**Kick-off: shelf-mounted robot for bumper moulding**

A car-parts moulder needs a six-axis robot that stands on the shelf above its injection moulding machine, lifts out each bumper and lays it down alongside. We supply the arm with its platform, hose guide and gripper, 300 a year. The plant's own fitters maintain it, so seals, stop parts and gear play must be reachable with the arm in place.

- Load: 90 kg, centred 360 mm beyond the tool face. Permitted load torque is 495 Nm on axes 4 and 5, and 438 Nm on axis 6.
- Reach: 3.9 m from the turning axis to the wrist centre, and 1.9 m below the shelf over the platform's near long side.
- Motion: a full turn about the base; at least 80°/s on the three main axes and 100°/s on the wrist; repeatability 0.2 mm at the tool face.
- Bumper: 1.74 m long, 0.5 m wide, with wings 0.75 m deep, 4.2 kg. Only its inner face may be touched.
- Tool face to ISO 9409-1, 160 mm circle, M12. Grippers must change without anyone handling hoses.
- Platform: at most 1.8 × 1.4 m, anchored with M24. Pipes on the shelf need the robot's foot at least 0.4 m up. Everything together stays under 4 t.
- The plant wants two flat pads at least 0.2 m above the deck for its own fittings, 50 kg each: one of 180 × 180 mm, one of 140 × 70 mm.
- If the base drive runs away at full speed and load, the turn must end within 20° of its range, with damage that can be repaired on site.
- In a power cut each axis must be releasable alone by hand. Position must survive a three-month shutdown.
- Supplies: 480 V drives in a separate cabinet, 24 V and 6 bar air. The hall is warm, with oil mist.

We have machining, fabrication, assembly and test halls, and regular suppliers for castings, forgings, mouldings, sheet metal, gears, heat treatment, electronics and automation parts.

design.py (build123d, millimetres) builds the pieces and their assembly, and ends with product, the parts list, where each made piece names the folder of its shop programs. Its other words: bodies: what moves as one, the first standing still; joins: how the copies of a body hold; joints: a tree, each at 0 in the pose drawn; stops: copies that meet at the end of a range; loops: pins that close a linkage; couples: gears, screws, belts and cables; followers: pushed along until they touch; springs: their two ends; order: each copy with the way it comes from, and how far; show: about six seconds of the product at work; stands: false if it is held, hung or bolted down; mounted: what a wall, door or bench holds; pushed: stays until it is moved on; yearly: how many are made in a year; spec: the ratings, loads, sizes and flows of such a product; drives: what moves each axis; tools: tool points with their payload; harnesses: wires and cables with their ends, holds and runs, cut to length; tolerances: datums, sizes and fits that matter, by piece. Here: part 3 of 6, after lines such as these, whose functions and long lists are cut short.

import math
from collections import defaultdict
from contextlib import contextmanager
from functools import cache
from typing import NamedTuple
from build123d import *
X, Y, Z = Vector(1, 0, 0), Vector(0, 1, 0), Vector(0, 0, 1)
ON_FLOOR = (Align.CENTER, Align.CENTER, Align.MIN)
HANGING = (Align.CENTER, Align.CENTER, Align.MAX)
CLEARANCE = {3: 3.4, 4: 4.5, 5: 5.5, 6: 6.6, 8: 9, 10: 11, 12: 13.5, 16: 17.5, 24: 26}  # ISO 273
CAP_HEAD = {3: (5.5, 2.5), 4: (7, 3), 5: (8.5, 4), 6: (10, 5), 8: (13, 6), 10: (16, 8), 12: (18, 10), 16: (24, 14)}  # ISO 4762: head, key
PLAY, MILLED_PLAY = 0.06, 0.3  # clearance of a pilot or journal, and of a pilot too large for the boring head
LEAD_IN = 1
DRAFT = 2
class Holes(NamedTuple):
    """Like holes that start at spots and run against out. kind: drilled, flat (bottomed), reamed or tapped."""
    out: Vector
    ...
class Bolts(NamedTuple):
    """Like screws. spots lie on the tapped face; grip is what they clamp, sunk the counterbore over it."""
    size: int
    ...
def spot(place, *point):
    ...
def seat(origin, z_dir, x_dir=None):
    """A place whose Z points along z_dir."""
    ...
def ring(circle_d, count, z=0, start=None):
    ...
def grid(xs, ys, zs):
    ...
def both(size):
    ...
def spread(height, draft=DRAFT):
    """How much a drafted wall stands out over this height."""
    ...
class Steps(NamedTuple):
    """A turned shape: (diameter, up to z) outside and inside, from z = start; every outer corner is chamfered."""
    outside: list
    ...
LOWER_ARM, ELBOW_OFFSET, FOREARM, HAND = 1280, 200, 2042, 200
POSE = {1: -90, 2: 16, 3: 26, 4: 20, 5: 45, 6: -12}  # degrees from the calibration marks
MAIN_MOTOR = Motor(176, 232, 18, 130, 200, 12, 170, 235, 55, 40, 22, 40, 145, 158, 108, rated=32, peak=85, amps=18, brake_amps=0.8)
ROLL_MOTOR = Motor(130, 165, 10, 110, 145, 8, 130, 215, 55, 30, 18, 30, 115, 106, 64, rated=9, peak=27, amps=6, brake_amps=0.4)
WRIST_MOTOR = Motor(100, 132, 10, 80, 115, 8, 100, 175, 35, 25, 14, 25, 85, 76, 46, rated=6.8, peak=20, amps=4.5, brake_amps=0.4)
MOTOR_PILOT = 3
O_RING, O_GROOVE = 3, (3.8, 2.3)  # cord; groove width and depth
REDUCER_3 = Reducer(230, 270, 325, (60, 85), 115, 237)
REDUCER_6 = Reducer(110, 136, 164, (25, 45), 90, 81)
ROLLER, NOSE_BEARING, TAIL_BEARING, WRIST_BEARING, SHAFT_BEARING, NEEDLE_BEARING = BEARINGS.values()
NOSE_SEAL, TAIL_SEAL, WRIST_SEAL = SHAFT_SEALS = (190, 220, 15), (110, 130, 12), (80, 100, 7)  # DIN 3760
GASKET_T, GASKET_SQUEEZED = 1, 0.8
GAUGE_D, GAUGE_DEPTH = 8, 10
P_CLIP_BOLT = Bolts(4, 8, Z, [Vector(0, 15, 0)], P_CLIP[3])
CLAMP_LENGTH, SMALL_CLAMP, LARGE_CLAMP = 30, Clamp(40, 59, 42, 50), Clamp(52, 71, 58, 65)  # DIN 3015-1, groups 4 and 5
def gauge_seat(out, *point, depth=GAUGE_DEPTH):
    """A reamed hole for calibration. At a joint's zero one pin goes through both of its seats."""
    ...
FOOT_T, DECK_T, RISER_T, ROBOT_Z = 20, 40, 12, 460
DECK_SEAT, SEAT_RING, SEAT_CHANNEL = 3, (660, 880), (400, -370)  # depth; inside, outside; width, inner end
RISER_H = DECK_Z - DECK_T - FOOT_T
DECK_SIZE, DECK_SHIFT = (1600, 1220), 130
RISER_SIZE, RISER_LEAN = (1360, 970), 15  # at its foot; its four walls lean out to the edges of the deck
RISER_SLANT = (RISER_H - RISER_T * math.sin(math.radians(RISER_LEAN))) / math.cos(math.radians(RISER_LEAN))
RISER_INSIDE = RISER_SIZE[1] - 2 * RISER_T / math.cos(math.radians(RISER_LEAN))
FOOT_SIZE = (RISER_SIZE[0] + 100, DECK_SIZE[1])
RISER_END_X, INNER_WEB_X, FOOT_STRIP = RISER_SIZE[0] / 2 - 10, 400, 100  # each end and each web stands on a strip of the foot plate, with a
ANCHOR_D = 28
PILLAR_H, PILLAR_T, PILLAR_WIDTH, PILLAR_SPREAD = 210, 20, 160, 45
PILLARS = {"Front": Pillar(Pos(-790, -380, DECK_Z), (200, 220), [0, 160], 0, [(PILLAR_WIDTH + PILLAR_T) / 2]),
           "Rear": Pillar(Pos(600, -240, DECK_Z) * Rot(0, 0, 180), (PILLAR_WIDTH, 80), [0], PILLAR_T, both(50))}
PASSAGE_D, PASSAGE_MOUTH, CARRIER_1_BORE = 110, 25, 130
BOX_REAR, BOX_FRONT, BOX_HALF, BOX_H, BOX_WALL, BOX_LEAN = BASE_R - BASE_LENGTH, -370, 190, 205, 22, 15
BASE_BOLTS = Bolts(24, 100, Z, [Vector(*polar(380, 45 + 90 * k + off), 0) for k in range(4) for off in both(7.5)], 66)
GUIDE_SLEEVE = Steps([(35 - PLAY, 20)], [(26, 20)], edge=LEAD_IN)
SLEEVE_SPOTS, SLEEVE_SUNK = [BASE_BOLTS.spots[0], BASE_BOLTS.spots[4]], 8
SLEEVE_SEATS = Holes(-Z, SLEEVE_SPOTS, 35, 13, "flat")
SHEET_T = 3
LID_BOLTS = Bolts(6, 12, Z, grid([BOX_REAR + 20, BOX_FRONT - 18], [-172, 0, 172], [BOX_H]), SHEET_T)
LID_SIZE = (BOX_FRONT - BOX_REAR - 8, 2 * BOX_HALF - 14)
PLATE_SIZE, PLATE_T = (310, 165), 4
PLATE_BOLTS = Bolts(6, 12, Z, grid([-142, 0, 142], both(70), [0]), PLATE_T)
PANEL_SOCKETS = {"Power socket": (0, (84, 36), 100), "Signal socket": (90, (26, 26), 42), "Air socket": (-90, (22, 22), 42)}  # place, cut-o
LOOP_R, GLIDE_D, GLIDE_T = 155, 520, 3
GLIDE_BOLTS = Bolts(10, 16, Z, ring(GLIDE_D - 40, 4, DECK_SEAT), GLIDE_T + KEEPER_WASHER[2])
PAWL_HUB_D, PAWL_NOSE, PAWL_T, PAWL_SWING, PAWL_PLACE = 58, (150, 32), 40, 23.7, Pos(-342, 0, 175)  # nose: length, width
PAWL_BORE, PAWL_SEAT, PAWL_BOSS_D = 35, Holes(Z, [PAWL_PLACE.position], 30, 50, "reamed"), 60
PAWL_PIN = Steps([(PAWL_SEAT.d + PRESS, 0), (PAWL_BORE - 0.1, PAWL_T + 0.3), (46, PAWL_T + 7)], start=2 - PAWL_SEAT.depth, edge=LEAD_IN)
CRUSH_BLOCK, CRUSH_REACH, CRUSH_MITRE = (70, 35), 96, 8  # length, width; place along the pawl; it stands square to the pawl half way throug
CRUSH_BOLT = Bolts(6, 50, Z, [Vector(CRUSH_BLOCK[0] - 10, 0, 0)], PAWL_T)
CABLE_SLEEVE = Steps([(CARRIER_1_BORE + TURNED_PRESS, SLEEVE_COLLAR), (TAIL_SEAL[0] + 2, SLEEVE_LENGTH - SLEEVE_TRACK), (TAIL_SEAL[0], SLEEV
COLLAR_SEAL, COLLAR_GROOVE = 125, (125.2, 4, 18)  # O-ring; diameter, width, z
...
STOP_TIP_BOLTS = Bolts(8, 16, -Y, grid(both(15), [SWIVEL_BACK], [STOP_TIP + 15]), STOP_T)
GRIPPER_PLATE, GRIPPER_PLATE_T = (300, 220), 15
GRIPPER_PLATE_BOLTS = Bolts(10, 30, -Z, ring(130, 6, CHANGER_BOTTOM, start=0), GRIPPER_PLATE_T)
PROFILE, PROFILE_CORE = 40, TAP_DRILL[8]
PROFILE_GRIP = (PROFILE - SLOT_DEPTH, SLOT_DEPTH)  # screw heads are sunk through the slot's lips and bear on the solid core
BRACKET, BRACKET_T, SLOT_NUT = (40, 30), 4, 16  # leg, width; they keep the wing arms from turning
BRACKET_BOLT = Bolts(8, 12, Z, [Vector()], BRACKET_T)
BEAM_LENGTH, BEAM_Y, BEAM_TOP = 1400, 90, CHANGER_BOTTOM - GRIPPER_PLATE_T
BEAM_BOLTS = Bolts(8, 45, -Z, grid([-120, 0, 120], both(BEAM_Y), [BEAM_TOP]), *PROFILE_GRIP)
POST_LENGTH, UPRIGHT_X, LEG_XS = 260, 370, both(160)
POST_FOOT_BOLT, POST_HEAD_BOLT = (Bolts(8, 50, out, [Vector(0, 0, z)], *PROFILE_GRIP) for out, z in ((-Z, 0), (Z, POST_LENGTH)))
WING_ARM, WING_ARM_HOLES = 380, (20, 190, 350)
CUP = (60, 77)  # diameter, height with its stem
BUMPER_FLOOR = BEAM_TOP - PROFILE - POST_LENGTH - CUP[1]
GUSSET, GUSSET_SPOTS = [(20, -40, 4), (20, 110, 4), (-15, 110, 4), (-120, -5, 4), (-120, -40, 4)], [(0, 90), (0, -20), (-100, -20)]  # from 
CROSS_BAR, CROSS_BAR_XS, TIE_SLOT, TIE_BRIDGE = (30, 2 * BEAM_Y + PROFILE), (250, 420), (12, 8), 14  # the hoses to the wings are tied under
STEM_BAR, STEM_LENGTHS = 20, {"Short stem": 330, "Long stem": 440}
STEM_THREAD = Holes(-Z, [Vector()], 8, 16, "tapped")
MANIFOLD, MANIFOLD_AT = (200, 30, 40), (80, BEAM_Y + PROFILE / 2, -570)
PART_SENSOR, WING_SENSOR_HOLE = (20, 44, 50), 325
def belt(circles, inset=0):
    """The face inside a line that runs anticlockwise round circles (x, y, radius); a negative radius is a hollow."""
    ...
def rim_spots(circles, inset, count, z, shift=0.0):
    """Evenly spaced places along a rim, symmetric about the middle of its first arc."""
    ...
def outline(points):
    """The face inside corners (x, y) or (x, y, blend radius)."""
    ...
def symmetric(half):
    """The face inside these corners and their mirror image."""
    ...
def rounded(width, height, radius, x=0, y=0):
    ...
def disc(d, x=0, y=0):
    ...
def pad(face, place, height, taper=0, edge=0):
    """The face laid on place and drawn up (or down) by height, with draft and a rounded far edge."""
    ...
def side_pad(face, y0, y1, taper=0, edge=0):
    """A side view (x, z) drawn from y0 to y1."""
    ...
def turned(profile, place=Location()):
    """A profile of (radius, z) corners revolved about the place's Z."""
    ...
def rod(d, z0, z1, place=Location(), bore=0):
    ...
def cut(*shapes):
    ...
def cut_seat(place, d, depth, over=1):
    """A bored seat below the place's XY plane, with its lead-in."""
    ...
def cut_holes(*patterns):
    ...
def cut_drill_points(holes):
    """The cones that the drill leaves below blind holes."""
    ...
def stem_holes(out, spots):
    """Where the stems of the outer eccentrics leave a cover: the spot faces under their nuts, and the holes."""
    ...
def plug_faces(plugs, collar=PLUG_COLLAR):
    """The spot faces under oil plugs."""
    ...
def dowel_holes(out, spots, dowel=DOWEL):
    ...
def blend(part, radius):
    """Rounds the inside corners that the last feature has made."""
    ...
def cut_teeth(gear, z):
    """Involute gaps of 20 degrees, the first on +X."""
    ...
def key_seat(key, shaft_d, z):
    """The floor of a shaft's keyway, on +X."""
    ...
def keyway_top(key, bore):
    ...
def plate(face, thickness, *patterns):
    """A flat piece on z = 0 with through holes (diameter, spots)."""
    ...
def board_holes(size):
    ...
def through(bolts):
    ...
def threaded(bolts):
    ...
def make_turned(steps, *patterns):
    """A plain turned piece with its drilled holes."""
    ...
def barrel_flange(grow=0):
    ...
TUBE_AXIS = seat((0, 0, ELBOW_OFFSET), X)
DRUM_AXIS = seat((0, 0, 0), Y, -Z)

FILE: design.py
def gear_case(stock=0):
    """Its front is drafted both ways from the parting."""
    rear = -CASE_DEPTH - stock
    plan = [(-400, rear - 1), (400, rear - 1), (400, CASE_FRONT - spread(400)), (0, CASE_FRONT, 200), (-400, CASE_FRONT - spread(400))]
    with BuildPart(mode=Mode.PRIVATE) as part:
        add(pad(belt(CASE_OUTLINE), Pos(0, 0, rear), CASE_FRONT + 10 - rear))
        add(side_pad(outline(plan), *both(200)), mode=Mode.INTERSECT)
        fillet([edge for edge in part.edges(Select.NEW) if edge.center().Z > 0], CASE_EDGE)
    return GEARBOX * part.part


def belly():
    """The side view, drafted both ways from the parting, trimmed to the front view."""
    with BuildPart(mode=Mode.PRIVATE) as part:
        add([side_pad(belt(BELLY_SIDE), 0, y, DRAFT) for y in both(HOUSING_R)])
        add(pad(outline(BELLY_FRONT), seat((-400, 0, 0), X), 800), mode=Mode.INTERSECT)
        blend(part, BELLY_EDGE)
    return part.part


def motor_bay(wall=0):
    r, floor = MOTOR_3_BAY[0] + wall, MOTOR_3_BAY[1] - wall
    return turned([(0, floor), (r, floor, 5 + wall), (r + 10, 150), (0, 150)], DRUM_AXIS)


def housing_skin(stock=0):
    front, (width, length) = HOUSING_FRONT + stock, CABLE_PAD_SIZE
    with BuildPart() as part:
        add(turned([(0, HOUSING_REAR), (HOUSING_R, HOUSING_REAR), *HOUSING_WAIST, (HOUSING_R, front), (0, front)], TUBE_AXIS * Rot(0, 0, -90)))
        add(belly())
        add(gear_case(stock))
        cut(motor_bay())
        add(side_pad(disc(MOTOR_3_PAD_D), MOTOR_3_BAY[1] - 1, MOTOR_3_Y + stock, DRAFT))
        add(side_pad(disc(REDUCER_BOSS_D), -60, HOUSING_RIGHT - stock, DRAFT))
        for x in TOP_PADS:
            add([side_pad(rounded(TOP_PAD[0], 130, 8, x, TOP_PAD_Z - 59), 0, y, DRAFT, 3) for y in both(TOP_PAD[1] / 2)])
        add([side_pad(rounded(length, 40, 5, 0, CABLE_PAD.position.Z + 17), 0, y, DRAFT) for y in both(width / 2)])
        if not stock:
            cut(*[pad(rounded(TOP_PAD[0] + 10, TOP_PAD[1] + 10, 1, x), Pos(0, 0, TOP_PAD_Z), 20) for x in TOP_PADS], pad(rounded(width + 10, length + 10, 1), CABLE_PAD, 20))
        add([side_pad(rounded(span, 50, 18, x, top - 25), 0, y, DRAFT) for x, span, top in TOP_RIBS for y in both(TOP_RIB_T / 2)])
        add([side_pad(rounded(TOP_RIB_T + 6, 80, 11, CASE_LUG_X, z + LUG_R - spread(y) - 40), 0, y - LUG_R, DRAFT, 5) for y, z in CASE_LUGS])
    return part.part

def housing_hollows(reach=10):
    """The room of the tube shaft and the gears of axis 4, and the oil room of axis 3."""
    front, floor_x = HOUSING_FRONT + reach, HOUSING_REAR - CASE_FLOOR
    inner, outer, depth, left = FLOOR_RELIEF
    with BuildPart() as gear_room:
        add(turned([(inner, floor_x - 1), (outer, floor_x - 1), (outer, floor_x + depth, 10), (inner, floor_x + depth, 10)], TUBE_AXIS))
        split(bisect_by=Plane.XZ.offset(-left))
        add(turned([(0, floor_x - 1), (HOUSING_HOLLOW[0][0], floor_x - 1), *HOUSING_HOLLOW, (HOUSING_HOLLOW[-1][0] + 2, front), (0, front)], TUBE_AXIS))
        cut(motor_bay(14))
        add(pad(belt(CASE_OUTLINE, CASE_RIM), GEARBOX * Pos(0, 0, -CASE_DEPTH - reach), CASE_DEPTH + reach - CASE_FLOOR, 1, 3))
    with BuildPart() as oil_room:
        add(side_pad(belt([BELLY_SIDE[0], (-185, 20, 40)], HOUSING_WALL + 2), *OIL_ROOM))
        fillet(oil_room.edges().filter_by(Plane.XZ), 10)
        add([rod(d, 0, y, DRUM_AXIS) for d, y in zip(OIL_ROOM_MOUTHS, (HOUSING_RIGHT - reach, MOTOR_3_Y + reach))])
        cut(turned([(0, -400), (170, -400), (170, HOUSING_REAR + 18, 20), (118, HOUSING_REAR + 22, 20), (118, front), (0, front)], TUBE_AXIS))
    return [gear_room.part, oil_room.part]


CASE_BACK = GEARBOX * Pos(0, 0, -CASE_DEPTH) * Rot(180, 0, 0)
COVER_BOLTS = Bolts(6, 20, -Z, rim_spots(CASE_OUTLINE, CASE_RIM / 2 + 1, COVER_BOLT_COUNT, -CASE_DEPTH), COVER_BOLT_GRIP, COVER_BACK - CASE_DEPTH - COVER_BOLT_GRIP)
COVER_DOWELS = rim_spots(CASE_OUTLINE, CASE_RIM / 2 + 1, 2, -CASE_DEPTH, shift=0.5)
CASE_FLOOR_SEATS = [GEARBOX * place * seat((0, 0, -CASE_FLOOR), -Z) for place in CASE_SEATS.values()]
HOUSING_SEATS = {  # face, diameter, depth
    "reducer": (seat((0, HOUSING_RIGHT, 0), -Y), REDUCER_3.body_d, 32),
    "motor 3": (MOTOR_3, MAIN_MOTOR.pilot_d, 6),
    "motor 4": (GEARBOX * MOTOR_4, ROLL_MOTOR.pilot_d, MOTOR_PILOT + 1),
    "tail": (seat((HOUSING_REAR - CASE_FLOOR, 0, ELBOW_OFFSET), -X), TAIL_BEARING.seat_d, TAIL_SHOULDER_X - HOUSING_REAR + CASE_FLOOR),
    "nose": (seat((HOUSING_FRONT, 0, ELBOW_OFFSET), X), NOSE_BEARING.seat_d, HOUSING_FRONT - NOSE_BEARING_X),
}
HOUSING_HOLES = [CASE_3_BOLTS.tapped.at(OUTPUT_3), MAIN_MOTOR.bolts.tapped.at(MOTOR_3), ROLL_MOTOR.bolts.tapped.at(GEARBOX * MOTOR_4),
                 COVER_BOLTS.tapped.at(GEARBOX), dowel_holes(-Z, COVER_DOWELS).at(GEARBOX),
                 CABLE_PLATE_BOLTS.tapped.at(CABLE_PAD), *[TOP_PAD_BOLTS.tapped.at(Pos(x, 0, TOP_PAD_Z)) for x in TOP_PADS],
                 gauge_seat(Z, HOUSING_FRONT - 10, 0, ELBOW_OFFSET + HOUSING_R)]


@cache
def make_arm_housing():
    with BuildPart() as part:
        add(housing_skin())
        cut(*housing_hollows())
        cut(rod(MOTOR_4_FACE[0], 0, MOTOR_4_FACE[1], GEARBOX * MOTOR_4), rod(PINION_BORE, -PINION_NECK - MOTOR_PILOT - 1, 0, GEARBOX * MOTOR_4))
        for face, d, depth in HOUSING_SEATS.values():
            cut_seat(face, d, depth)
        for place in CASE_FLOOR_SEATS:
            cut_seat(place, ECCENTRIC_SEAT, INNER_SEAT_DEPTH)
        cut_holes(plug_faces(HOUSING_PLUGS), HOUSING_PLUGS, *HOUSING_TOOLING, *HOUSING_HOLES)
    return part.part


def gear_cover_casting(stock=0):
    outside, inside, floor, back = COVER_HUB
    with BuildPart() as part:
        add(pad(belt(CASE_OUTLINE, -spread(stock)), Pos(0, 0, stock - CASE_DEPTH), CASE_DEPTH - COVER_BACK - stock, DRAFT, COVER_EDGE))
        add(turned([(0, -COVER_FLOOR), (outside / 2 + 5, -COVER_FLOOR), (outside / 2, -back - stock), (0, -back - stock)]))
        blend(part, 5)
        add([pad(disc(SEAT_BOSS[0]), place * Pos(0, 0, 1 - COVER_BACK), -SEAT_BOSS[1], 30) for place in CASE_SEATS.values()])
        cut(pad(belt(CASE_OUTLINE, CASE_RIM), Pos(0, 0, 4 - CASE_DEPTH), CASE_DEPTH - 4 - COVER_FLOOR, DRAFT, 2))
        cut(turned([(0, -90), (inside / 2 + 1.5, -90), (inside / 2, -floor, 3), (60, -floor), (59, -back - 5), (0, -back - 5)]))
    return part.part


CUP_FACE = seat((0, 0, -COVER_HUB[3]), -Z)
GEAR_COVER_HOLES = [COVER_BOLTS.sinks, COVER_BOLTS.clear, dowel_holes(Z, COVER_DOWELS), CABLE_CUP_BOLTS.tapped.at(CUP_FACE), plug_faces(COVER_PLUGS), COVER_PLUGS]
COVER_STEMS = stem_holes(-Z, [spot(place, 0, 0, 2 - COVER_BACK - SEAT_BOSS[1]) for place in CASE_SEATS.values()])


@cache
def make_gear_cover():
    with BuildPart() as part:
        add(gear_cover_casting())
        cut_seat(CUP_FACE, *TAIL_SEAL[1:])
        for place in CASE_SEATS.values():
            cut_seat(place * Pos(0, 0, -COVER_FLOOR), ECCENTRIC_SEAT, OUTER_SEAT_DEPTH)
        cut_holes(*GEAR_COVER_HOLES, *COVER_STEMS)
    return part.part


def flange_bolts(z, out, grip=FLANGE_T):
    return Bolts(12, 50, out, ring(FLANGE_CIRCLE, FLANGE_COUNT, z), grip)


def flange_threads(z, out, depth=FLANGE_T):
    return flange_bolts(z, out).tapped._replace(depth=depth)


def flange_dowel(z, out):
    """Clocks a joint of the forearm, so that the gauge seat of axis 4 holds for the wrist"""
    return dowel_holes(out, [Vector(0, -FLANGE_CIRCLE / 2, z)])


TUBE_KEY_X = WHEEL_X + (TUBE_WHEEL.width - TUBE_HUB) / 2
TUBE_KEYWAYS = [Rot(0, 0, turn) * key_seat(TUBE_KEY, TUBE_SEAT_D, TUBE_KEY_X) for turn in TUBE_KEYS]
TUBE_SHAFT_HOLES = [flange_threads(SHAFT_FACE, Z, SHAFT_FACE - HOUSING_FRONT - 3), flange_dowel(SHAFT_FACE, Z), gauge_seat(Y, 0, FLANGE_D / 2, HOUSING_FRONT + 15)]


@cache
def make_tube_shaft():
    with BuildPart() as part:
        revolve(Plane.XZ * outline(TUBE_SHAFT.profile), Axis.Z)
        cut(rod(LOCK_NUT[0] + 1, THREAD_END - THREAD_RELIEF[1], THREAD_END, bore=THREAD_RELIEF[0]))
        cut(*[floor * make_key(TUBE_KEY) for floor in TUBE_KEYWAYS])
        cut_holes(*TUBE_SHAFT_HOLES)
    return part.part


NECK_D, NECK = 182, 8  # turned behind each flange, for the screw heads


def forearm_profile(length):
    """A flanged tube with a spigot at the rear and a recess in front."""
    r, neck, spigot, bore, e = FLANGE_D / 2, NECK_D / 2, SPIGOT[0] / 2, FOREARM_BORE / 2, LEAD_IN
    flange = [(r - e, 0), (r, e), (r, FLANGE_T), (neck, FLANGE_T), (neck, FLANGE_T + NECK), (FOREARM_D / 2, FLANGE_T + NECK + 20)]
    return [(bore, -SPIGOT[1]), (spigot - PLAY / 2 - e, -SPIGOT[1]), (spigot - PLAY / 2, e - SPIGOT[1]), (spigot - PLAY / 2, 0), *flange,
            *[(radius, length - z) for radius, z in flange[::-1]], (spigot + e, length), (spigot, length - e), (spigot, length - SPIGOT[1] - 1), (bore, length - SPIGOT[1] - 1)]


def tube_pad():
    return pad(rounded(TUBE_PAD[0] + 8, TUBE_PAD[1] + 8, 14), seat((0, FOREARM_BORE / 2 + 1, FOREARM_TUBE / 2), Y), TUBE_PAD[2] - FOREARM_BORE / 2 - 1, 12, 3)


def tube_ribs(length):
    d, height, margin = TUBE_RIB
    bead = [(0, margin), (d / 2, margin + d, d), (d / 2, length - margin - d, d), (0, length - margin)]
    return [turned(bead, Rot(0, 0, turn) * Pos((d - FOREARM_D) / 2 - height, 0)) for turn in (0, 180)]


FOREARM_TUBE_HOLES = [flange_bolts(0, Z).clear, flange_bolts(FOREARM_TUBE, -Z).clear, flange_dowel(0, -Z), flange_dowel(FOREARM_TUBE, Z)]
EXTENSION_HOLES = [flange_threads(0, -Z), flange_bolts(EXTENSION, -Z).clear, flange_dowel(0, -Z), flange_dowel(EXTENSION, Z)]


@cache
def make_forearm_tube():
    with BuildPart() as part:
        revolve(Plane.XZ * outline(forearm_profile(FOREARM_TUBE)), Axis.Z)
        add([tube_pad(), *tube_ribs(FOREARM_TUBE)])
        cut_holes(*FOREARM_TUBE_HOLES)
    return part.part


@cache
def make_extension():
    with BuildPart() as part:
        revolve(Plane.XZ * outline(forearm_profile(EXTENSION)), Axis.Z)
        add(tube_ribs(EXTENSION))
        cut_holes(*EXTENSION_HOLES)
    return part.part


WRIST_AXIS = seat((0, 0, 0), X)


def wrist_section(width, height, corner):
    """Top and bottom fall away from the parting."""
    x, y = width / 2, height / 2 - spread(width / 2, 1.5)
    return outline([(x, y, corner), (0, height / 2), (-x, y, corner), (-x, -y, corner), (0, -height / 2), (x, -y, corner)])


def wrist_skin(stock=0):
    with BuildPart() as part:
        loft([WRIST_AXIS * Pos(0, 0, x) * wrist_section(width, height, corner) for x, width, height, corner in WRIST_ROWS])
        add([side_pad(belt(CHEEK, -spread(FORK_OUT)), 0, y, DRAFT) for y in both(FORK_OUT + stock)])
        add([side_pad(rounded(*NECK_PAD), side * NECK_PAD_Y[0], side * NECK_PAD_Y[1], 12) for side in both(1)])
        add(turned([(0, -WRIST_LENGTH - stock), (FLANGE_D / 2, -WRIST_LENGTH - stock), (FLANGE_D / 2, 34 - WRIST_LENGTH, 3), (0, 34 - WRIST_LENGTH)], WRIST_AXIS))
        add(side_pad(rounded(*GAUGE_5_LUG[:2], 8, GAUGE_5_R - 10), -FORK_IN, -FORK_IN - GAUGE_5_LUG[2], DRAFT))
    return part.part


def wrist_hollow(stock=0, reach=10):
    """The motor's room, the gap of the fork, and the chambers for gears (left) and cables (right)."""
    with BuildPart() as part:
        add(turned([(0, -WRIST_LENGTH - reach), (FOREARM_BORE / 2, -WRIST_LENGTH - reach), *WRIST_ROOM], WRIST_AXIS * Rot(0, 0, 90)))
        add(pad(rounded(*WRIST_CORE[:3]), WRIST_AXIS * Pos(0, 0, WRIST_CORE[3]), WRIST_CORE[4]))
        x, length, height = GEARHEAD_WINDOW
        add(side_pad(rounded(length, height, 6, x), FORK_IN + 2, -CHAMBER_FLOOR - 1))
        cut(rod(GEARHEAD, -stock, 10, GEARHEAD_FACE))
        add(side_pad(outline(FORK_GAP), *both(FORK_IN)))
        cut(*[side_pad(disc(SEAL_BOSS_D + 6), side * (FORK_IN + 1), side * SEAL_BOSS_Y, 30) for side in both(1)])
        cut(side_pad(disc(SEAT_BOSS[0], WRIST_SHAFT_X), FORK_IN + 1, FORK_IN - SEAT_BOSS[1], 30))
        add(side_pad(disc(WRIST_SEAL[1] - 2 * stock), *both(CHAMBER_FLOOR + 1)))
        add([side_pad(belt(CHEEK, CHEEK_RIM), side * (FORK_OUT + 4), side * CHAMBER_FLOOR, DRAFT, 2) for side in both(1)])
    return part.part


def cheek_face(side, y=FORK_OUT):
    return seat((0, side * y, 0), side * Y)


WRIST_COVER_BOLTS = Bolts(6, 20, Z, rim_spots(CHEEK, CHEEK_RIM / 2, WRIST_COVER_COUNT, 0), 10, WRIST_COVER_T - 10)
WRIST_COVER_NOTCHES = WRIST_COVER_BOLTS.sinks._replace(d=16)
WRIST_DOWELS = rim_spots(CHEEK, CHEEK_RIM / 2, 2, 0, shift=0.5)
WRIST_HOLES = [flange_bolts(-WRIST_LENGTH, -Z).tapped.at(WRIST_AXIS), GEARHEAD_BOLTS.clear.at(GEARHEAD_FACE), dowel_holes(Z, WRIST_DOWELS).at(cheek_face(1)),
               *[WRIST_COVER_BOLTS.tapped.at(cheek_face(side)) for side in both(1)]]
WRIST_DOWEL, CHEEK_CLIP_THREAD = flange_dowel(-WRIST_LENGTH, -Z).at(WRIST_AXIS), P_CLIP_BOLT.tapped.at(CHEEK_CLIP)
WRIST_GAUGE, TILT_GAUGE = gauge_seat(-Y, GAUGE_5_R, -FORK_IN - GAUGE_5_LUG[2], 0, depth=GAUGE_5_LUG[2] + 1), gauge_seat(-Y, GAUGE_5_R, -TILT_R - 1, 0)


@cache
def make_wrist_housing():
    with BuildPart() as part:
        add(wrist_skin())
        cut(wrist_hollow())
        cut_seat(seat((-WRIST_LENGTH, 0, 0), -X), SPIGOT[0], SPIGOT[1] + 1)
        for side in both(1):
            cut_seat(cheek_face(side, CHAMBER_FLOOR), WRIST_BEARING.seat_d, CHAMBER_FLOOR - WRIST_BEARING_Y)
        cut_seat(cheek_face(1, CHAMBER_FLOOR) * WRIST_SHAFT_SEAT, ECCENTRIC_SEAT, INNER_SEAT_DEPTH)
        cut_seat(cheek_face(1, CHAMBER_FLOOR) * GEARHEAD_SEAT, GEARHEAD_BORE, CHAMBER_FLOOR - FORK_IN + 1)
        cut_holes(*WRIST_HOLES, WRIST_DOWEL, WRIST_DAMPERS, CHEEK_CLIP_THREAD, WRIST_GAUGE)
    return part.part


def wrist_cover_casting(boss, stock=0):
    with BuildPart() as part:
        add(pad(belt(CHEEK, -spread(stock, 4)), Pos(0, 0, -stock), WRIST_COVER_T + stock, 4, 12))
        cut(pad(belt(CHEEK, CHEEK_RIM), Pos(0, 0, -4), WRIST_COVER_T - 6, 10, 5))
        if boss:
            add(pad(disc(78, WRIST_SHAFT_X), Pos(0, 0, WRIST_COVER_T - 8), 8 - WRIST_COVER_T - stock, 10))
        else:
            d, width, depth = COVER_RING
            cut(turned([((d - width) / 2, 0), (d / 2 - 1, -depth), (d / 2 + 1, -depth), ((d + width) / 2, 0)], Pos(0, 0, WRIST_COVER_T)))
            cut(*[pad(rounded(COVER_CROSS, width, 3), Pos(0, 0, WRIST_COVER_T) * Rot(0, 0, turn), -depth, 45) for turn in (0, 90)])
    return part.part


WRIST_STEM = stem_holes(Z, [spot(WRIST_SHAFT_SEAT, 0, 0, WRIST_COVER_T - 1)])


@cache
def make_wrist_gear_cover():
    with BuildPart() as part:
        add(wrist_cover_casting(boss=True))
        cut_seat(WRIST_SHAFT_SEAT * Rot(180, 0, 0), ECCENTRIC_SEAT, OUTER_SEAT_DEPTH)
        cut_holes(WRIST_COVER_NOTCHES, WRIST_COVER_BOLTS.clear, dowel_holes(-Z, WRIST_DOWELS), plug_faces(WRIST_PLUGS), WRIST_PLUGS, WRIST_DIMPLES, *WRIST_STEM)
    return part.part


@cache
def make_wrist_cable_cover():
    with BuildPart() as part:
        add(wrist_cover_casting(boss=False))
        cut_holes(WRIST_COVER_NOTCHES, WRIST_COVER_BOLTS.clear)
    return part.part


def tilt_skin(stock=0):
    with BuildPart() as part:
        add(turned([(0, TILT_REAR), (TILT_R - 4, TILT_REAR, 5), (TILT_R - 2, 70, 30), (TILT_R + 1, 95, 30), (TILT_R + 1, TILT_FRONT + stock), (0, TILT_FRONT + stock)], WRIST_AXIS * Rot(0, 0, 90)))
        add([side_pad(disc(TILT_BOSS_D - 8), side * 40, side * (TILT_HALF + stock), 4) for side in both(1)])
    return part.part


def tilt_hollow(reach=10):
    return pad(rounded(TILT_POCKET[0], TILT_POCKET[0], TILT_POCKET[1]), WRIST_AXIS * Pos(0, 0, TILT_REAR - reach), TILT_FRONT - TILT_REAR + 2 * reach)


TILT_SEAT = (seat((TILT_FRONT, 0, 0), X), REDUCER_6.body_d, REDUCER_6.length - REDUCER_6.flange_z[1] + WRIST_MOTOR.flange + 3)  # it takes the motor's flange too
HUB_SEAL_PLACE = cheek_face(1, TRUNNION_SEAT) * Rot(180, 0, 0)
TILT_HOLES = [CASE_6_BOLTS.tapped._replace(depth=STOP_FOOT_BOLTS.tapped.depth).at(OUTPUT_6), dowel_holes(Z, TRUNNION_DOWELS).at(cheek_face(1, TRUNNION_SEAT)),
              *[TRUNNION_BOLTS.tapped.at(cheek_face(side, TRUNNION_SEAT)) for side in both(1)]]


@cache
def make_tilt_housing():
    with BuildPart() as part:
        add(tilt_skin())
        cut(tilt_hollow())
        cut_seat(*TILT_SEAT)
        for side in both(1):
            cut_seat(cheek_face(side, TILT_HALF), TRUNNION_PILOT_D, TRUNNION_PILOT)
        cut(rod(CABLE_BORE, -40, 0, cheek_face(-1, TILT_HALF)))
        cut_o_groove(HUB_SEAL, HUB_SEAL_PLACE)
        cut_holes(*TILT_HOLES, TILT_GAUGE)
    return part.part


# ================================================================ turned pieces and gears


@cache
def make_guide_sleeve():
    return make_turned(GUIDE_SLEEVE)


@cache
def make_cable_sleeve():
    d, width, z = COLLAR_GROOVE
    with BuildPart() as part:
        add(make_turned(CABLE_SLEEVE))
        cut(rod(CARRIER_1_BORE + 1, z, z + width, bore=d))
    return part.part


def puller_thread(pin):
    return Holes(Z, [Vector(0, 0, pin.end)], 12, 20, "tapped")


@cache
def make_eye_pin():
    return make_turned(EYE_PIN, puller_thread(EYE_PIN))


@cache
def make_trunnion_pin():
    with BuildPart() as part:
        add(make_turned(TRUNNION_PIN, puller_thread(TRUNNION_PIN), *GREASE_WAYS))
        cut_drill_points(GREASE_WAYS[0])
    return part.part


@cache
def make_eye_spacer():
    return make_turned(EYE_SPACER)


@cache
def make_support_shaft():
    return make_turned(SUPPORT_SHAFT, SUPPORT_BOLT.tapped)


@cache
def make_support_washer():
    return make_turned(SUPPORT_WASHER)


@cache
def make_support_cap():
    with BuildPart() as part:
        add(make_turned(SUPPORT_CAP, SUPPORT_CAP_BOLTS.clear))
        cut(rod(SUPPORT_CAP_ROOM[0], SUPPORT_CAP.start, SUPPORT_CAP.start + SUPPORT_CAP_ROOM[1]))
    return part.part


@cache
def make_pawl_pin():
    return make_turned(PAWL_PIN, puller_thread(PAWL_PIN))


@cache
def make_tube_boss():
    return make_turned(TUBE_BOSS, TUBE_BOSS_THREAD)


def eccentric_blank(outer):
    """A cup before it is bored; z = 0 is its mouth."""
    return Steps([(ECCENTRIC_SEAT - SLIDING_PLAY, ECCENTRIC_LENGTH)] + [(STEM_D, STEM_END)] * outer, edge=0.7)


def eccentric_mark(outer):
    """At the thick side, on the face that looks toward the cover."""
    return Holes(Z if outer else -Z, [Vector(1.8 - ECCENTRIC_SEAT / 2, 0, ECCENTRIC_LENGTH * outer)], MARK_D, MARK_DEPTH)


ECCENTRIC_FLOOR = SHAFT_BEARING.width + BEARING_RELIEF[1]
ROUGH_BORE_R = SHAFT_BEARING.outside / 2 - ECCENTRICITY - 0.05
ROUGH_BORE = [(ROUGH_BORE_R + 0.7, 0), (ROUGH_BORE_R, 0.7), (ROUGH_BORE_R, SHAFT_BEARING.width), (BEARING_RELIEF[0] / 2, SHAFT_BEARING.width)]  # before it is ground off centre


@cache
def make_eccentric(outer):
    with BuildPart() as part:
        add(make_turned(eccentric_blank(outer), eccentric_mark(outer)))
        cut(turned([(0, 0), *ROUGH_BORE, (BEARING_RELIEF[0] / 2, ECCENTRIC_FLOOR), (0, ECCENTRIC_FLOOR)]))
        cut(rod(SHAFT_BEARING.seat_d, 0, SHAFT_BEARING.width, Pos(ECCENTRICITY, 0)))
        cut(rod(GRINDING_RELIEF[0], SHAFT_BEARING.width - GRINDING_RELIEF[1], SHAFT_BEARING.width))
        cut(rod(SETTING_KEY, ECCENTRIC_FLOOR, ECCENTRIC_FLOOR + KEY_DEPTH + CHIP_ROOM))
        cut_hexagon(SETTING_KEY + KEY_PLAY, ECCENTRIC_FLOOR + KEY_DEPTH, KEY_DEPTH)
        if outer:
            cut(rod(STEM_D + 1, ECCENTRIC_LENGTH, ECCENTRIC_LENGTH + STEM_RELIEF[1], bore=STEM_RELIEF[0]))
            cut(rod(SETTING_KEY, STEM_END - KEY_DEPTH - CHIP_ROOM, STEM_END))
            cut_hexagon(SETTING_KEY + KEY_PLAY, STEM_END, KEY_DEPTH)
    return part.part


@cache
def make_gearhead_eccentric():
    with BuildPart() as part:
        add(make_turned(GEARHEAD_SLEEVE, SPANNER_HOLES))
        cut_drill_points(SPANNER_HOLES)
        cut(rod(GEARHEAD_PILOT, 0, GEARHEAD_GRIP, Pos(ECCENTRICITY, 0)))
    return part.part


def setting_rod_length(shaft):
    """From the back of the inner cup to just short of the end of the hexagon in the outer one, which keeps it in."""
    return ECCENTRIC_LENGTH + shaft_span(shaft) + ECCENTRIC_FLOOR + KEY_DEPTH - 0.2


def setting_rod_mark(shaft):
    return Holes(Z, [Vector(-2, 0, setting_rod_length(shaft))], MARK_D, MARK_DEPTH)


@cache
def make_setting_rod(shaft):
    with BuildPart() as part:
        with BuildSketch():
            RegularPolygon(SETTING_KEY / 2, 6, major_radius=False)
        extrude(amount=setting_rod_length(shaft))
        cut_holes(setting_rod_mark(shaft))
    return part.part


@cache
def make_piston():
    with BuildPart() as part:
        add(make_turned(PISTON, PISTON_VENTS))
        cut(rod(HONED_BORE, GUIDE_RING_Z, GUIDE_RING_Z + GUIDE_GROOVE, bore=GUIDE_RING[0]))
    return part.part


@cache
def make_spring_guide():
    return make_turned(SPRING_GUIDE)


@cache
def make_rod_gland():
    with BuildPart() as part:
        revolve(Plane.XZ * outline(GLAND_SKIN + GLAND_BORE[::-1]), Axis.Z)
        cut_holes(GLAND_BOLTS.clear)
    return part.part


ROD_HOLES = [Holes(side * Z, [Vector(0, 0, z)], ROD_THREAD, 42, "tapped") for side, z in ((-1, 0), (1, ROD_LENGTH))]
EYE_THREAD = Holes(-X, [Vector(-EYE_NECK, 0, EYE_WIDTH / 2)], ROD_THREAD, 33, "tapped")
EYE_MIDDLE = Pos(0, 0, EYE_WIDTH / 2)


@cache
def make_piston_rod():
    with BuildPart() as part:
        Cylinder(PIN_D / 2, ROD_LENGTH, align=ON_FLOOR)
        cut_holes(*ROD_HOLES)
    return part.part

def eye_casting(stock=0):
    """A ring with a low hub on each side, and a round neck that runs out on the ring in a cone."""
    side, face, r = EYE_T / 2, EYE_WIDTH / 2, EYE_NECK_D / 2
    half = [(EYE_D / 2 - spread(side), side, EYE_EDGE), (EYE_HUB_D / 2 + face - side, side), (EYE_HUB_D / 2 - stock, face + stock), (0, face + stock)]
    neck = [(0, EYE_NECK_ROOT), (r / 2, EYE_NECK_ROOT), (r, EYE_NECK_ROOT + r / 2, 2 * EYE_BLEND), (r, EYE_NECK + stock), (0, EYE_NECK + stock)]
    with BuildPart() as part:
        add(turned([*[(radius, -z, *edge) for radius, z, *edge in half[::-1]], (EYE_D / 2, 0), *half], EYE_MIDDLE))
        add(turned(neck, EYE_MIDDLE * seat((0, 0, 0), -X)))
        blend(part, EYE_BLEND)
    return part.part


@cache
def make_rod_eye():
    with BuildPart() as part:
        add(eye_casting())
        cut_seat(Pos(0, 0, EYE_WIDTH), ROLLER.seat_d, EYE_WIDTH)
        cut_holes(EYE_THREAD)
    return part.part


@cache
def make_balancer_tube():
    with BuildPart() as part:
        with BuildSketch():
            Circle(TUBE_D / 2)
            Circle(HONED_BORE / 2, mode=Mode.SUBTRACT)
        extrude(amount=BARREL_REAR - TUBE_REAR)
        add(rod(TUBE_PILOT[0], 0, TUBE_PILOT[1], Pos(0, 0, BARREL_REAR - TUBE_REAR), HONED_BORE))
    return part.part


TUBE_FIT = (TUBE_D + 0.4, [(0, 0)])


@cache
def make_tube_front_flange():
    return plate(barrel_flange(), FACED_FLANGE_T, TUBE_FIT, through(BARREL_BOLTS))


@cache
def make_tube_rear_flange():
    return plate(barrel_flange(), BARREL_FLANGE[2], TUBE_FIT, threaded(END_COVER_BOLTS))


def spring_length(name):
    return BARREL_FRONT - BARREL_END - PISTON_AT - SPRINGS[name][4]


@cache
def make_spring(name):
    wire, outside = SPRINGS[name][:2]
    with BuildPart() as part:
        with BuildSketch():
            Circle(outside / 2)
            Circle(outside / 2 - wire, mode=Mode.SUBTRACT)
        extrude(amount=spring_length(name))
    return part.part


@cache
def make_cable_cup():
    return make_turned(CABLE_CUP, CABLE_CUP_BOLTS.clear)


@cache
def make_hollow_trunnion():
    return make_turned(HOLLOW_TRUNNION, TRUNNION_BOLTS.clear, CARRIER_BOLTS.tapped)


TOOL_HOLES = [Holes(-Z, ring(TOOL_CIRCLE, 12, -DISC_T, start=0)[1:], 12, 20, "tapped"), Holes(-Z, [Vector(TOOL_CIRCLE / 2, 0, -DISC_T)], TOOL_DOWEL[0], 20, "reamed"),
              gauge_seat(-Y, 0, -TOOL_DISC.outside[0][0] / 2, -15)]
ADAPTER_DOWEL = dowel_holes(Z, [Vector(TOOL_CIRCLE / 2, 0, 0)], TOOL_DOWEL)


@cache
def make_tool_disc():
    return make_turned(TOOL_DISC, OUTPUT_6_BOLTS.sinks, OUTPUT_6_BOLTS.clear, *TOOL_HOLES)


@cache
def make_tool_adapter():
    return make_turned(ADAPTER, ADAPTER_BOLTS.sinks, ADAPTER_BOLTS.clear, ADAPTER_DOWEL, CHANGER_BOLTS.tapped)


def wheel_blank(name):
    gear, bore, _, _, hub = WHEELS[name]
    return Steps([(WHEEL_HUB_D, 0)] * bool(hub) + [(gear.tip_d, gear.width)], [(bore, gear.width)], start=-hub)


@cache
def make_wheel(name):
    gear, bore, _, key, hub = WHEELS[name]
    with BuildPart() as part:
        add(make_turned(wheel_blank(name)))
        cut_teeth(gear, 0)
        with Locations((0, 0, -hub)), PolarLocations(0, len(TUBE_KEYS) if key is TUBE_KEY else 1):
            Box(keyway_top(key, bore), key[0], hub + gear.width, align=(Align.MIN, Align.CENTER, Align.MIN), mode=Mode.SUBTRACT)
        if gear is MIDDLE_WHEEL:
            cut_holes(DRIVER_HOLES)
        if hub:
            d, width, z = PULLER_GROOVE
            cut(rod(WHEEL_HUB_D + 1, z - width, z, bore=d))
    return part.part


@cache
def make_tilt_wheel():
    with BuildPart() as part:
        add(make_turned(TILT_WHEEL_BLANK, TRUNNION_BOLTS.clear, dowel_holes(-Z, TRUNNION_DOWELS)))
        cut_teeth(TILT_WHEEL, TILT_WHEEL_BLANK.end - TILT_WHEEL.width)
    return part.part


def shaft_span(name):
    """Between its bearings."""
    pinion, neck, room, _ = PINION_SHAFTS[name]
    return neck + pinion.width + room


def shaft_blank(name):
    """Journal, neck, pinion, the wheel's seat, shoulder, journal; z = 0 is the first journal's shoulder."""
    pinion, neck, _, wheel = PINION_SHAFTS[name]
    (gear, bore, grip, *_), span, journal = WHEELS[wheel], shaft_span(name), SHAFT_BEARING.journal_d
    return Steps([(journal, 0), (SHAFT_SHOULDER, neck), (pinion.tip_d, neck + pinion.width), (bore + grip, neck + pinion.width + gear.width), (SHAFT_SHOULDER, span),
                  (journal, span + SHAFT_BEARING.width)], start=-SHAFT_BEARING.width, edge=0.3)


def shaft_keyway(name):
    """Its floor, and its key."""
    pinion, neck, _, wheel = PINION_SHAFTS[name]
    gear, bore, _, key, _ = WHEELS[wheel]
    return key_seat(key, bore, neck + pinion.width + gear.width / 2), key


@cache
def make_pinion_shaft(name):
    (pinion, neck, *_), blank, (floor, key) = PINION_SHAFTS[name], shaft_blank(name), shaft_keyway(name)
    with BuildPart() as part:
        add(make_turned(blank))
        cut_teeth(pinion, neck)
        cut(floor * make_key(key), rod(SHAFT_BORE, blank.start, blank.end))
    return part.part


PINION_BLANK = Steps([(DRIVE_PINION.tip_d, -PINION_NECK), (26, 0), (ROLL_MOTOR.socket_d + 0.03, ROLL_MOTOR.socket - 1)], start=-PINION_NECK - DRIVE_PINION.width, edge=0.3)


@cache
def make_drive_pinion():
    with BuildPart() as part:
        add(make_turned(PINION_BLANK))
        cut_teeth(DRIVE_PINION, PINION_BLANK.start)
    return part.part


GEARHEAD_PINION_BLANK = Steps([(GEARHEAD_PINION.tip_d, -1), (28, 0), (GEARHEAD_SOCKET[0] + 0.03, GEARHEAD_SOCKET[1] - 1)], start=-1 - GEARHEAD_PINION.width, edge=0.3)
GEARHEAD_KEYWAY = key_seat(GEARHEAD_KEY, GEARHEAD_SOCKET[0], 20)


@cache
def make_gearhead_pinion():
    with BuildPart() as part:
        add(make_turned(GEARHEAD_PINION_BLANK))
        cut_teeth(GEARHEAD_PINION, GEARHEAD_PINION_BLANK.start)
        cut(GEARHEAD_KEYWAY * make_key(GEARHEAD_KEY))
    return part.part


# ================================================================ plates, boards and profiles


def socket_bolts(name):
    x, _, span = PANEL_SOCKETS[name]
    return Bolts(4, 8, Z, grid([x - span / 2, x + span / 2], both(14), [PLATE_T]), 4)


BUTTONS = [(0, BUTTON_PITCH * (2.5 - k)) for k in range(6)]
ON_DECK = Pos(0, -DECK_SHIFT, DECK_T - DECK_SEAT) * Rot(0, 0, 180 - POSE[1])
DECK_HOLES = [holes.at(ON_DECK) for holes in (SLEEVE_SEATS._replace(out=Z, depth=SLEEVE_SUNK), BASE_BOLTS.tapped._replace(depth=DECK_T - DECK_SEAT), GLIDE_BOLTS.tapped._replace(depth=DECK_T))]
CHANNEL_MOUTH = -DECK_SHIFT - DECK_SIZE[1] / 2


def rectangle(width, height):
    return outline([(-width / 2, 0), (width / 2, 0), (width / 2, height), (-width / 2, height)])


@cache
def make_foot_plate():
    anchors = grid([*both(RISER_END_X), *both(INNER_WEB_X)], both(FOOT_SIZE[1] / 2 - 50), [0])
    bays = [(-RISER_END_X, -INNER_WEB_X), both(INNER_WEB_X), (INNER_WEB_X, RISER_END_X)]  # the welder reaches the webs' seams through their windows
    windows = [rounded(x1 - x0 - FOOT_STRIP, RISER_SIZE[1] - 160, 60, (x0 + x1) / 2) for x0, x1 in bays]
    return plate(rounded(*FOOT_SIZE, 20) - windows, FOOT_T, (ANCHOR_D, anchors))


def flared(foot, height, flare):
    """A trapezium that is wider by flare on each side at its top."""
    return symmetric([(foot / 2, 0), (foot / 2 + flare, height)])


@cache
def make_riser_wall(foot):
    return plate(flared(foot, RISER_SLANT, RISER_SLANT * math.sin(math.radians(RISER_LEAN))), RISER_T)


@cache
def make_riser_web():
    return plate(flared(RISER_INSIDE, RISER_H, spread(RISER_H, RISER_LEAN)), RISER_T)


@cache
def make_deck():
    with BuildPart() as part:
        extrude(rounded(*DECK_SIZE, 20), DECK_T)
        cut(rod(SEAT_RING[1], 0, DECK_SEAT, ON_DECK, SEAT_RING[0]))
        width, inner_end = SEAT_CHANNEL
        cut(pad(rectangle(width, inner_end - CHANNEL_MOUTH), ON_DECK * Pos(inner_end, 0) * Rot(0, 0, 90), DECK_SEAT))
        sleeve_seats, *threads = DECK_HOLES
        for p in sleeve_seats.spots:
            cut_seat(Pos(p), sleeve_seats.d, sleeve_seats.depth)
        cut_holes(*threads)
    return part.part


@cache
def make_glide_disc():
    return plate(disc(GLIDE_D), GLIDE_T, through(GLIDE_BOLTS))


@cache
def make_pillar_web():
    return plate(rectangle(PILLAR_WIDTH, PILLAR_H), PILLAR_T)


@cache
def make_pillar_side(which):
    top = PILLARS[which].cap[1] - PILLARS[which].sides_x
    return plate(outline([(0, 0), (top + PILLAR_SPREAD, 0), (top, PILLAR_H), (0, PILLAR_H)]), PILLAR_T)


@cache
def make_pillar_cap(which):
    return plate(rectangle(*PILLARS[which].cap), PILLAR_T)


@cache
def make_preload_ring():
    bore, outside, thickness = PRELOAD_RING
    return plate(disc(outside), thickness, (bore, [(0, 0)]))


@cache
def make_gear_case_gasket():
    return plate(belt(CASE_OUTLINE) - belt(CASE_OUTLINE, CASE_RIM), GASKET_T, through(COVER_BOLTS), (DOWEL[0], COVER_DOWELS))


@cache
def make_wrist_gasket():
    return plate(belt(CHEEK) - belt(CHEEK, CHEEK_RIM), GASKET_T, through(WRIST_COVER_BOLTS), (DOWEL[0], WRIST_DOWELS))


@cache
def make_board_gasket():
    return plate(rounded(*BOARD_COVER, 10) - rounded(*BOARD_WINDOW, 10), GASKET_T, through(BOARD_COVER_BOLTS))


@cache
def make_brake_gasket():
    return plate(rounded(*BRAKE_PLATE, 10) - rounded(*BRAKE_WINDOW[2:], 6), GASKET_T, through(BRAKE_PLATE_BOLTS))


@cache
def make_stop_pawl():
    length, half = PAWL_NOSE[0], PAWL_NOSE[1] / 2
    with BuildSketch(mode=Mode.PRIVATE) as sketch:
        Circle(PAWL_HUB_D / 2)
        add(outline([(0, -half), (length, -half, 2), (length, half, 2), (0, half)]))
        fillet([sketch.vertices().sort_by_distance((PAWL_HUB_D / 2, y, 0))[0] for y in both(half)], 30)
    return plate(sketch.face(), PAWL_T, (PAWL_BORE, [(0, 0)]))


CRUSH_HOLE = Holes(Z, [CRUSH_BOLT.spots[0] + Z * PAWL_T / 2], CLEARANCE[CRUSH_BOLT.size], PAWL_T)


@cache
def make_crush_block():
    length, half = CRUSH_BLOCK[0], CRUSH_BLOCK[1] / 2
    lean = spread(half, CRUSH_MITRE)
    with BuildPart() as part:
        extrude(outline([(-lean, -half), (length, -half), (length, half), (lean, half)]), PAWL_T / 2, both=True)
        cut_holes(CRUSH_HOLE)
    return part.part


FINGER_GAUGE = gauge_seat(Z, *GAUGE_3_AT, FINGER_T, depth=FINGER_T + 1)


@cache
def make_stop_finger():
    inner, outer, half_angle = FINGER_FOOT
    with BuildSketch(mode=Mode.PRIVATE) as sketch:
        with BuildLine(mode=Mode.PRIVATE):
            arc = CenterArc((0, 0), (inner + outer) / 2, -half_angle, 2 * half_angle)
        SlotArc(arc, outer - inner)
        add(outline([(inner + 5, -FINGER_HALF), (FINGER_R, -FINGER_HALF, 5), (FINGER_R, FINGER_HALF, 5), (inner + 5, FINGER_HALF)]))
        fillet([sketch.vertices().sort_by_distance((outer, y, 0))[0] for y in both(FINGER_HALF)], 5)
    return plate(Rot(0, 0, FINGER_ANGLE) * sketch.face(), FINGER_T, through(FINGER_BOLTS), (GAUGE_D, FINGER_GAUGE.spots))


@cache
def make_cable_carrier():
    corners = [(p.X, p.Y, 8) for p in (CARRIER_CLIP.position, *CARRIER_BOLTS.spots)]
    return plate(belt(corners), SHEET_T, through(CARRIER_BOLTS), threaded(P_CLIP_BOLT.at(CARRIER_CLIP)))


@cache
def make_box_lid():
    return plate(rounded(*LID_SIZE, 16, (BOX_REAR + BOX_FRONT) / 2 - 3), SHEET_T, through(LID_BOLTS))


@cache
def make_connector_plate():
    return plate(rounded(*PLATE_SIZE, 8) - [rounded(*size, 2, x) for x, size, _ in PANEL_SOCKETS.values()], PLATE_T,
                 through(PLATE_BOLTS), *[threaded(socket_bolts(name)) for name in PANEL_SOCKETS])


@cache
def make_board_cover():
    return plate(rounded(*BOARD_COVER, 10), SHEET_T, through(BOARD_COVER_BOLTS), threaded(BATTERY_BOLTS.at(Pos(*BATTERY_AT))))


@cache
def make_brake_plate():
    return plate(rounded(*BRAKE_PLATE, 10), SHEET_T, through(BRAKE_PLATE_BOLTS), (CLEARANCE[3], board_holes(BRAKE_BOARD)), (BUTTON_THREAD[0], BUTTONS))


@cache
def make_button_guard():
    width, length, height = BUTTON_GUARD
    with BuildPart() as part:
        add(plate(rounded(26, BRAKE_PLATE[1], 12), SHEET_T, through(BRAKE_PLATE_BOLTS)))
        add(pad(rounded(width, length, 14), Location(), height, 6, 5))
        cut(pad(rounded(*FINGER_TROUGH, 10), Location(), height))
        cut_holes(Holes(-Z, board_holes(BRAKE_BOARD), CAP_HEAD[3][0] + 1, 4))
    return part.part


@cache
def make_measuring_board():
    d, ahead, inset = SOCKET_PEG
    pegs = [(x + side * ahead, y + offset) for x, y, side, pins in ANGLED_SOCKETS.values() for offset in both(0.75 * pins - inset)]
    return plate(rounded(*MEASURING_BOARD, BOARD_CORNER), BOARD_T, (3.2, board_holes(MEASURING_BOARD)), (d, pegs))


@cache
def make_brake_board():
    return plate(rounded(*BRAKE_BOARD, BOARD_CORNER), BOARD_T, (3.2, board_holes(BRAKE_BOARD)))


@cache
def make_cable_plate():
    return plate(outline(CABLE_PLATE), CABLE_PLATE_T, through(CABLE_PLATE_BOLTS), threaded(SMALL_CLAMP.bolts.at(CABLE_PLATE_CLAMP)),
                 threaded(JUNCTION_BOX_BOLTS.at(JUNCTION_BOX_AT)), threaded(REGULATOR_BOLTS.at(REGULATOR_AT)))


@cache
def make_cable_stay():
    return plate(rounded(*STAY, 8, STAY[0] / 2 - 30), STAY_T, through(STAY_BOLTS), threaded(SMALL_CLAMP.bolts.at(STAY_CLAMP)))


@cache
def make_clamp_plate():
    return plate(rounded(*CLAMP_PLATE, 8), CLAMP_PLATE_T, through(CLAMP_PLATE_BOLTS), threaded(LARGE_CLAMP.bolts.at(RAIL_CLAMP)))


@cache
def make_guide_plate():
    return plate(belt(GUIDE_PLATE), CLAMP_PLATE_T, through(CLAMP_PLATE_BOLTS), threaded(GUIDE_BOLTS))


@cache
def make_valve_plate():
    return plate(outline(VALVE_PLATE), VALVE_PLATE_T, through(RAIL_BOLTS), threaded(VALVE_BOLTS.at(Pos(*VALVE_ISLAND_AT))), threaded(LARGE_CLAMP.bolts.at(MOUTH_CLAMP)),
                 *[through(BLOCK_BOLTS.at(VALVE_FACE.inverse() * Pos(x, 0, TOP_PAD_Z))) for x in TOP_PADS])


def stop_foot():
    return plate(symmetric(STOP_FOOT), STOP_T, (REDUCER_6.body_d + 1, [(0, 0)]), through(STOP_FOOT_BOLTS))


@cache
def make_rotation_stop():
    bend = (SWIVEL_BACK + STOP_BEND, STOP_TOP - STOP_T - STOP_BEND)
    with BuildPart() as part:
        add(Pos(0, 0, STOP_TOP - STOP_T) * stop_foot())
        with BuildSketch(Plane.YZ):
            with Locations(bend):
                Circle(STOP_BEND + STOP_T)
                Circle(STOP_BEND, mode=Mode.SUBTRACT)
                Rectangle(20, 20, align=(Align.MAX, Align.MIN), mode=Mode.INTERSECT)
            with Locations((SWIVEL_BACK, STOP_TIP)):
                Rectangle(STOP_T, bend[1] - STOP_TIP, align=(Align.MAX, Align.MIN))
        extrude(amount=STOP_WIDTH / 2, both=True)
        fillet(part.edges().filter_by(Axis.Y).group_by(Axis.Z)[0], STOP_CORNER)
        cut_holes(STOP_TIP_BOLTS.clear)
    return part.part


@cache
def make_gripper_plate():
    return plate(rounded(*GRIPPER_PLATE, 12), GRIPPER_PLATE_T, (70, [(0, 0)]), through(GRIPPER_PLATE_BOLTS), threaded(BEAM_BOLTS))


@cache
def make_gusset():
    return plate(outline(GUSSET), BRACKET_T, (CLEARANCE[BRACKET_BOLT.size], GUSSET_SPOTS))


@cache
def make_cross_bar():
    slots = [rounded(*TIE_SLOT, 2, 0, y) for y in both((TIE_BRIDGE + TIE_SLOT[1]) / 2)]
    return plate(rounded(*CROSS_BAR, 5) - slots, BRACKET_T, (CLEARANCE[BRACKET_BOLT.size], grid([0], both(BEAM_Y), [0])))


@cache
def make_stem(name):
    with BuildPart() as part:
        Cylinder(STEM_BAR / 2, STEM_LENGTHS[name], align=ON_FLOOR)
        cut_holes(STEM_THREAD)
    return part.part


@cache
def make_rail_block():
    with BuildPart() as part:
        with Locations((0, RAIL_BLOCK_END - RAIL_BLOCK[1] / 2)):
            Box(*RAIL_BLOCK, align=ON_FLOOR)
        cut_holes(TOP_PAD_BOLTS.sinks, TOP_PAD_BOLTS.clear, BLOCK_BOLTS.tapped)
    return part.part


def slotted_section(size, slots):
    """The corners of a square profile with T-slots at these offsets on each side."""
    half = size / 2
    side = [(2 - half, -half)]
    for at in slots:
        side += [(at - x, -half - min(y, 0)) for x, y in T_SLOT] + [(at + x, -half - min(y, 0)) for x, y in T_SLOT[::-1]]
    side.append((half - 2, -half))
    return side + [(-y, x) for x, y in side] + [(-x, -y) for x, y in side] + [(y, -x) for x, y in side]


def cross_holes(side, zs):
    """Through a profile, counterbored on the side of the screws' heads."""
    bolts = Bolts(8, 0, side * Y, grid([0], [-side * PROFILE / 2], zs), *PROFILE_GRIP)
    return [bolts.sinks, bolts.clear]


RAIL_PLACE = RAIL_LINE * seat((RAIL_REAR, 0, 0), X)
MANIFOLD_BOLT = Bolts(8, 45, -Y, [Vector(LEG_XS[1], *MANIFOLD_AT[1:])], *PROFILE_GRIP)
SENSOR_BOLT = MANIFOLD_BOLT._replace(spots=[Vector()])

PROFILES = {  # size, slots, core, length, holes
    "Rail": (RAIL, both(15), 20, RAIL_LENGTH, [holes.at(RAIL_PLACE.inverse()) for holes in (
        RAIL_BOLTS.tapped.at(VALVE_FACE), IO_BOLTS.tapped.at(IO_FACE), P_CLIP_BOLT.tapped.at(RAIL_CLIP),
        *[CLAMP_PLATE_BOLTS.tapped._replace(depth=24).at(face) for face in (CLAMP_PLATE_FACE, GUIDE_PLATE_FACE)])]),
    "Beam": (PROFILE, [0], PROFILE_CORE, BEAM_LENGTH, cross_holes(1, [BEAM_LENGTH / 2 + x for x in LEG_XS])
             + cross_holes(-1, [BEAM_LENGTH / 2 + x for x in (*both(UPRIGHT_X), *{p.X for p in BEAM_BOLTS.spots})])),
    "Post": (PROFILE, [0], PROFILE_CORE, POST_LENGTH, [POST_FOOT_BOLT.tapped, POST_HEAD_BOLT.tapped, *cross_holes(-1, [MANIFOLD_AT[2] - BUMPER_FLOOR - CUP[1]])]),
    "Wing arm": (PROFILE, [0], PROFILE_CORE, WING_ARM, cross_holes(1, WING_ARM_HOLES[:1]) + cross_holes(-1, WING_ARM_HOLES[1:])
                 + [holes.at(Rot(0, 0, -90)) for holes in cross_holes(1, [WING_SENSOR_HOLE])]),
}


@cache
def make_profile(name):
    size, slots, core, length, holes = PROFILES[name]
    with BuildPart() as part:
        with BuildSketch():
            Polygon(*slotted_section(size, slots), align=None)
            Circle(core / 2, mode=Mode.SUBTRACT)
        extrude(amount=length)
        cut_holes(*holes)
    return part.part


# ================================================================ bought parts


def cut_hexagon(across, z, depth):
    with BuildSketch(Plane.XY.offset(z)) as sketch:
        RegularPolygon(across / 2, 6, major_radius=False)
    extrude(sketch.sketch, -depth, mode=Mode.SUBTRACT)


@cache
def make_screw(size, length):
    head_d, key = CAP_HEAD[size]
    with BuildPart() as part:
        add(turned([(0, -length), (size / 2 - 0.5, -length), (size / 2, 0.5 - length), (size / 2, 0), (head_d / 2, 0), (head_d / 2, 0.9 * size), (head_d / 2 - 0.1 * size, size), (0, size)]))
        cut_hexagon(key, size, 0.55 * size)
    return part.part


@cache
def make_bolt(length):
    with BuildPart() as part:  # ISO 4017 M24
        with BuildSketch():
            RegularPolygon(18, 6, major_radius=False)
        extrude(amount=15)
        Cylinder(12, length, align=HANGING)
    return part.part


@cache
def make_ring(bore, outside, width):
    with BuildPart() as part:
        add(rod(outside, 0, width, bore=bore))
    return part.part


@cache
def make_guide_ring():
    with BuildPart() as part:
        add(make_ring(*GUIDE_RING))
        split(bisect_by=Plane.YZ.offset(GUIDE_RING_GAP / 2))
    return part.part


@cache
def make_dowel(dowel=DOWEL):
    return make_turned(Steps([dowel], edge=dowel[0] / 10))


@cache
def make_spring_pin():
    d, length = DOWEL
    with BuildPart() as part:
        add(make_turned(Steps([DOWEL], [(d - 2 * SPRING_PIN_WALL, length)])))
        Box(d, SPRING_PIN_SLOT, length, align=(Align.MIN, Align.CENTER, Align.MIN), mode=Mode.SUBTRACT)
    return part.part


@cache
def make_diamond_pin():
    (d, length), (shank, head, narrow, wide) = DOWEL, DIAMOND
    with BuildPart() as part:
        add(make_turned(Steps([(shank, length / 2), (head, length)], edge=d / 10)))
        with BuildSketch(Plane.XY.offset(length / 2)):
            Circle(d)
            Polygon((narrow / 2, 0), (0, wide / 2), (-narrow / 2, 0), (0, -wide / 2), align=None, mode=Mode.SUBTRACT)
        extrude(amount=length / 2, mode=Mode.SUBTRACT)
    return part.part


@cache
def make_stud():
    with BuildPart() as part:
        Cylinder(ROD_THREAD / 2, ROD_STUD, align=HANGING)
    return part.part


@cache
def make_key(key):
    with BuildPart(mode=Mode.PRIVATE) as part:
        with BuildSketch():
            SlotOverall(key[2], key[0])
        extrude(amount=key[1])
    return part.part


@cache
def make_lock_nut():
    bore, outside, width = LOCK_NUT
    with BuildPart() as part:
        add(make_ring(bore, outside, width))
        with PolarLocations(outside / 2, 4):
            Box(12, 14, width, align=ON_FLOOR, mode=Mode.SUBTRACT)
    return part.part


@cache
def make_sealing_nut():
    across, height = SEALING_NUT
    with BuildPart() as part:
        with BuildSketch():
            RegularPolygon(across / 2, 6, major_radius=False)
            Circle(STEM_D / 2, mode=Mode.SUBTRACT)
        extrude(amount=height)
    return part.part


@cache
def make_o_ring(bore):
    with BuildPart() as part:
        Torus((bore + O_RING) / 2, O_RING / 2)
    return part.part


def cut_o_groove(bore, place=Location()):
    """A face groove above the place's XY plane; the ring lies against its outer wall."""
    cut(rod(bore + 2 * O_RING, -0.1, O_GROOVE[1], place, bore + 2 * (O_RING - O_GROOVE[0])))


@cache
def make_lip_seal(bore, outside, width):
    r0, r1 = bore / 2, outside / 2
    with BuildPart() as part:
        add(turned([(r0, 0), (r0 + 1.5, 0), (r0 + 2, width - 3), (r1 - 1.5, width - 3), (r1 - 1.5, 0), (r1, 0), (r1, width), (r0 + 0.5, width), (r0, 3)]))
    return part.part
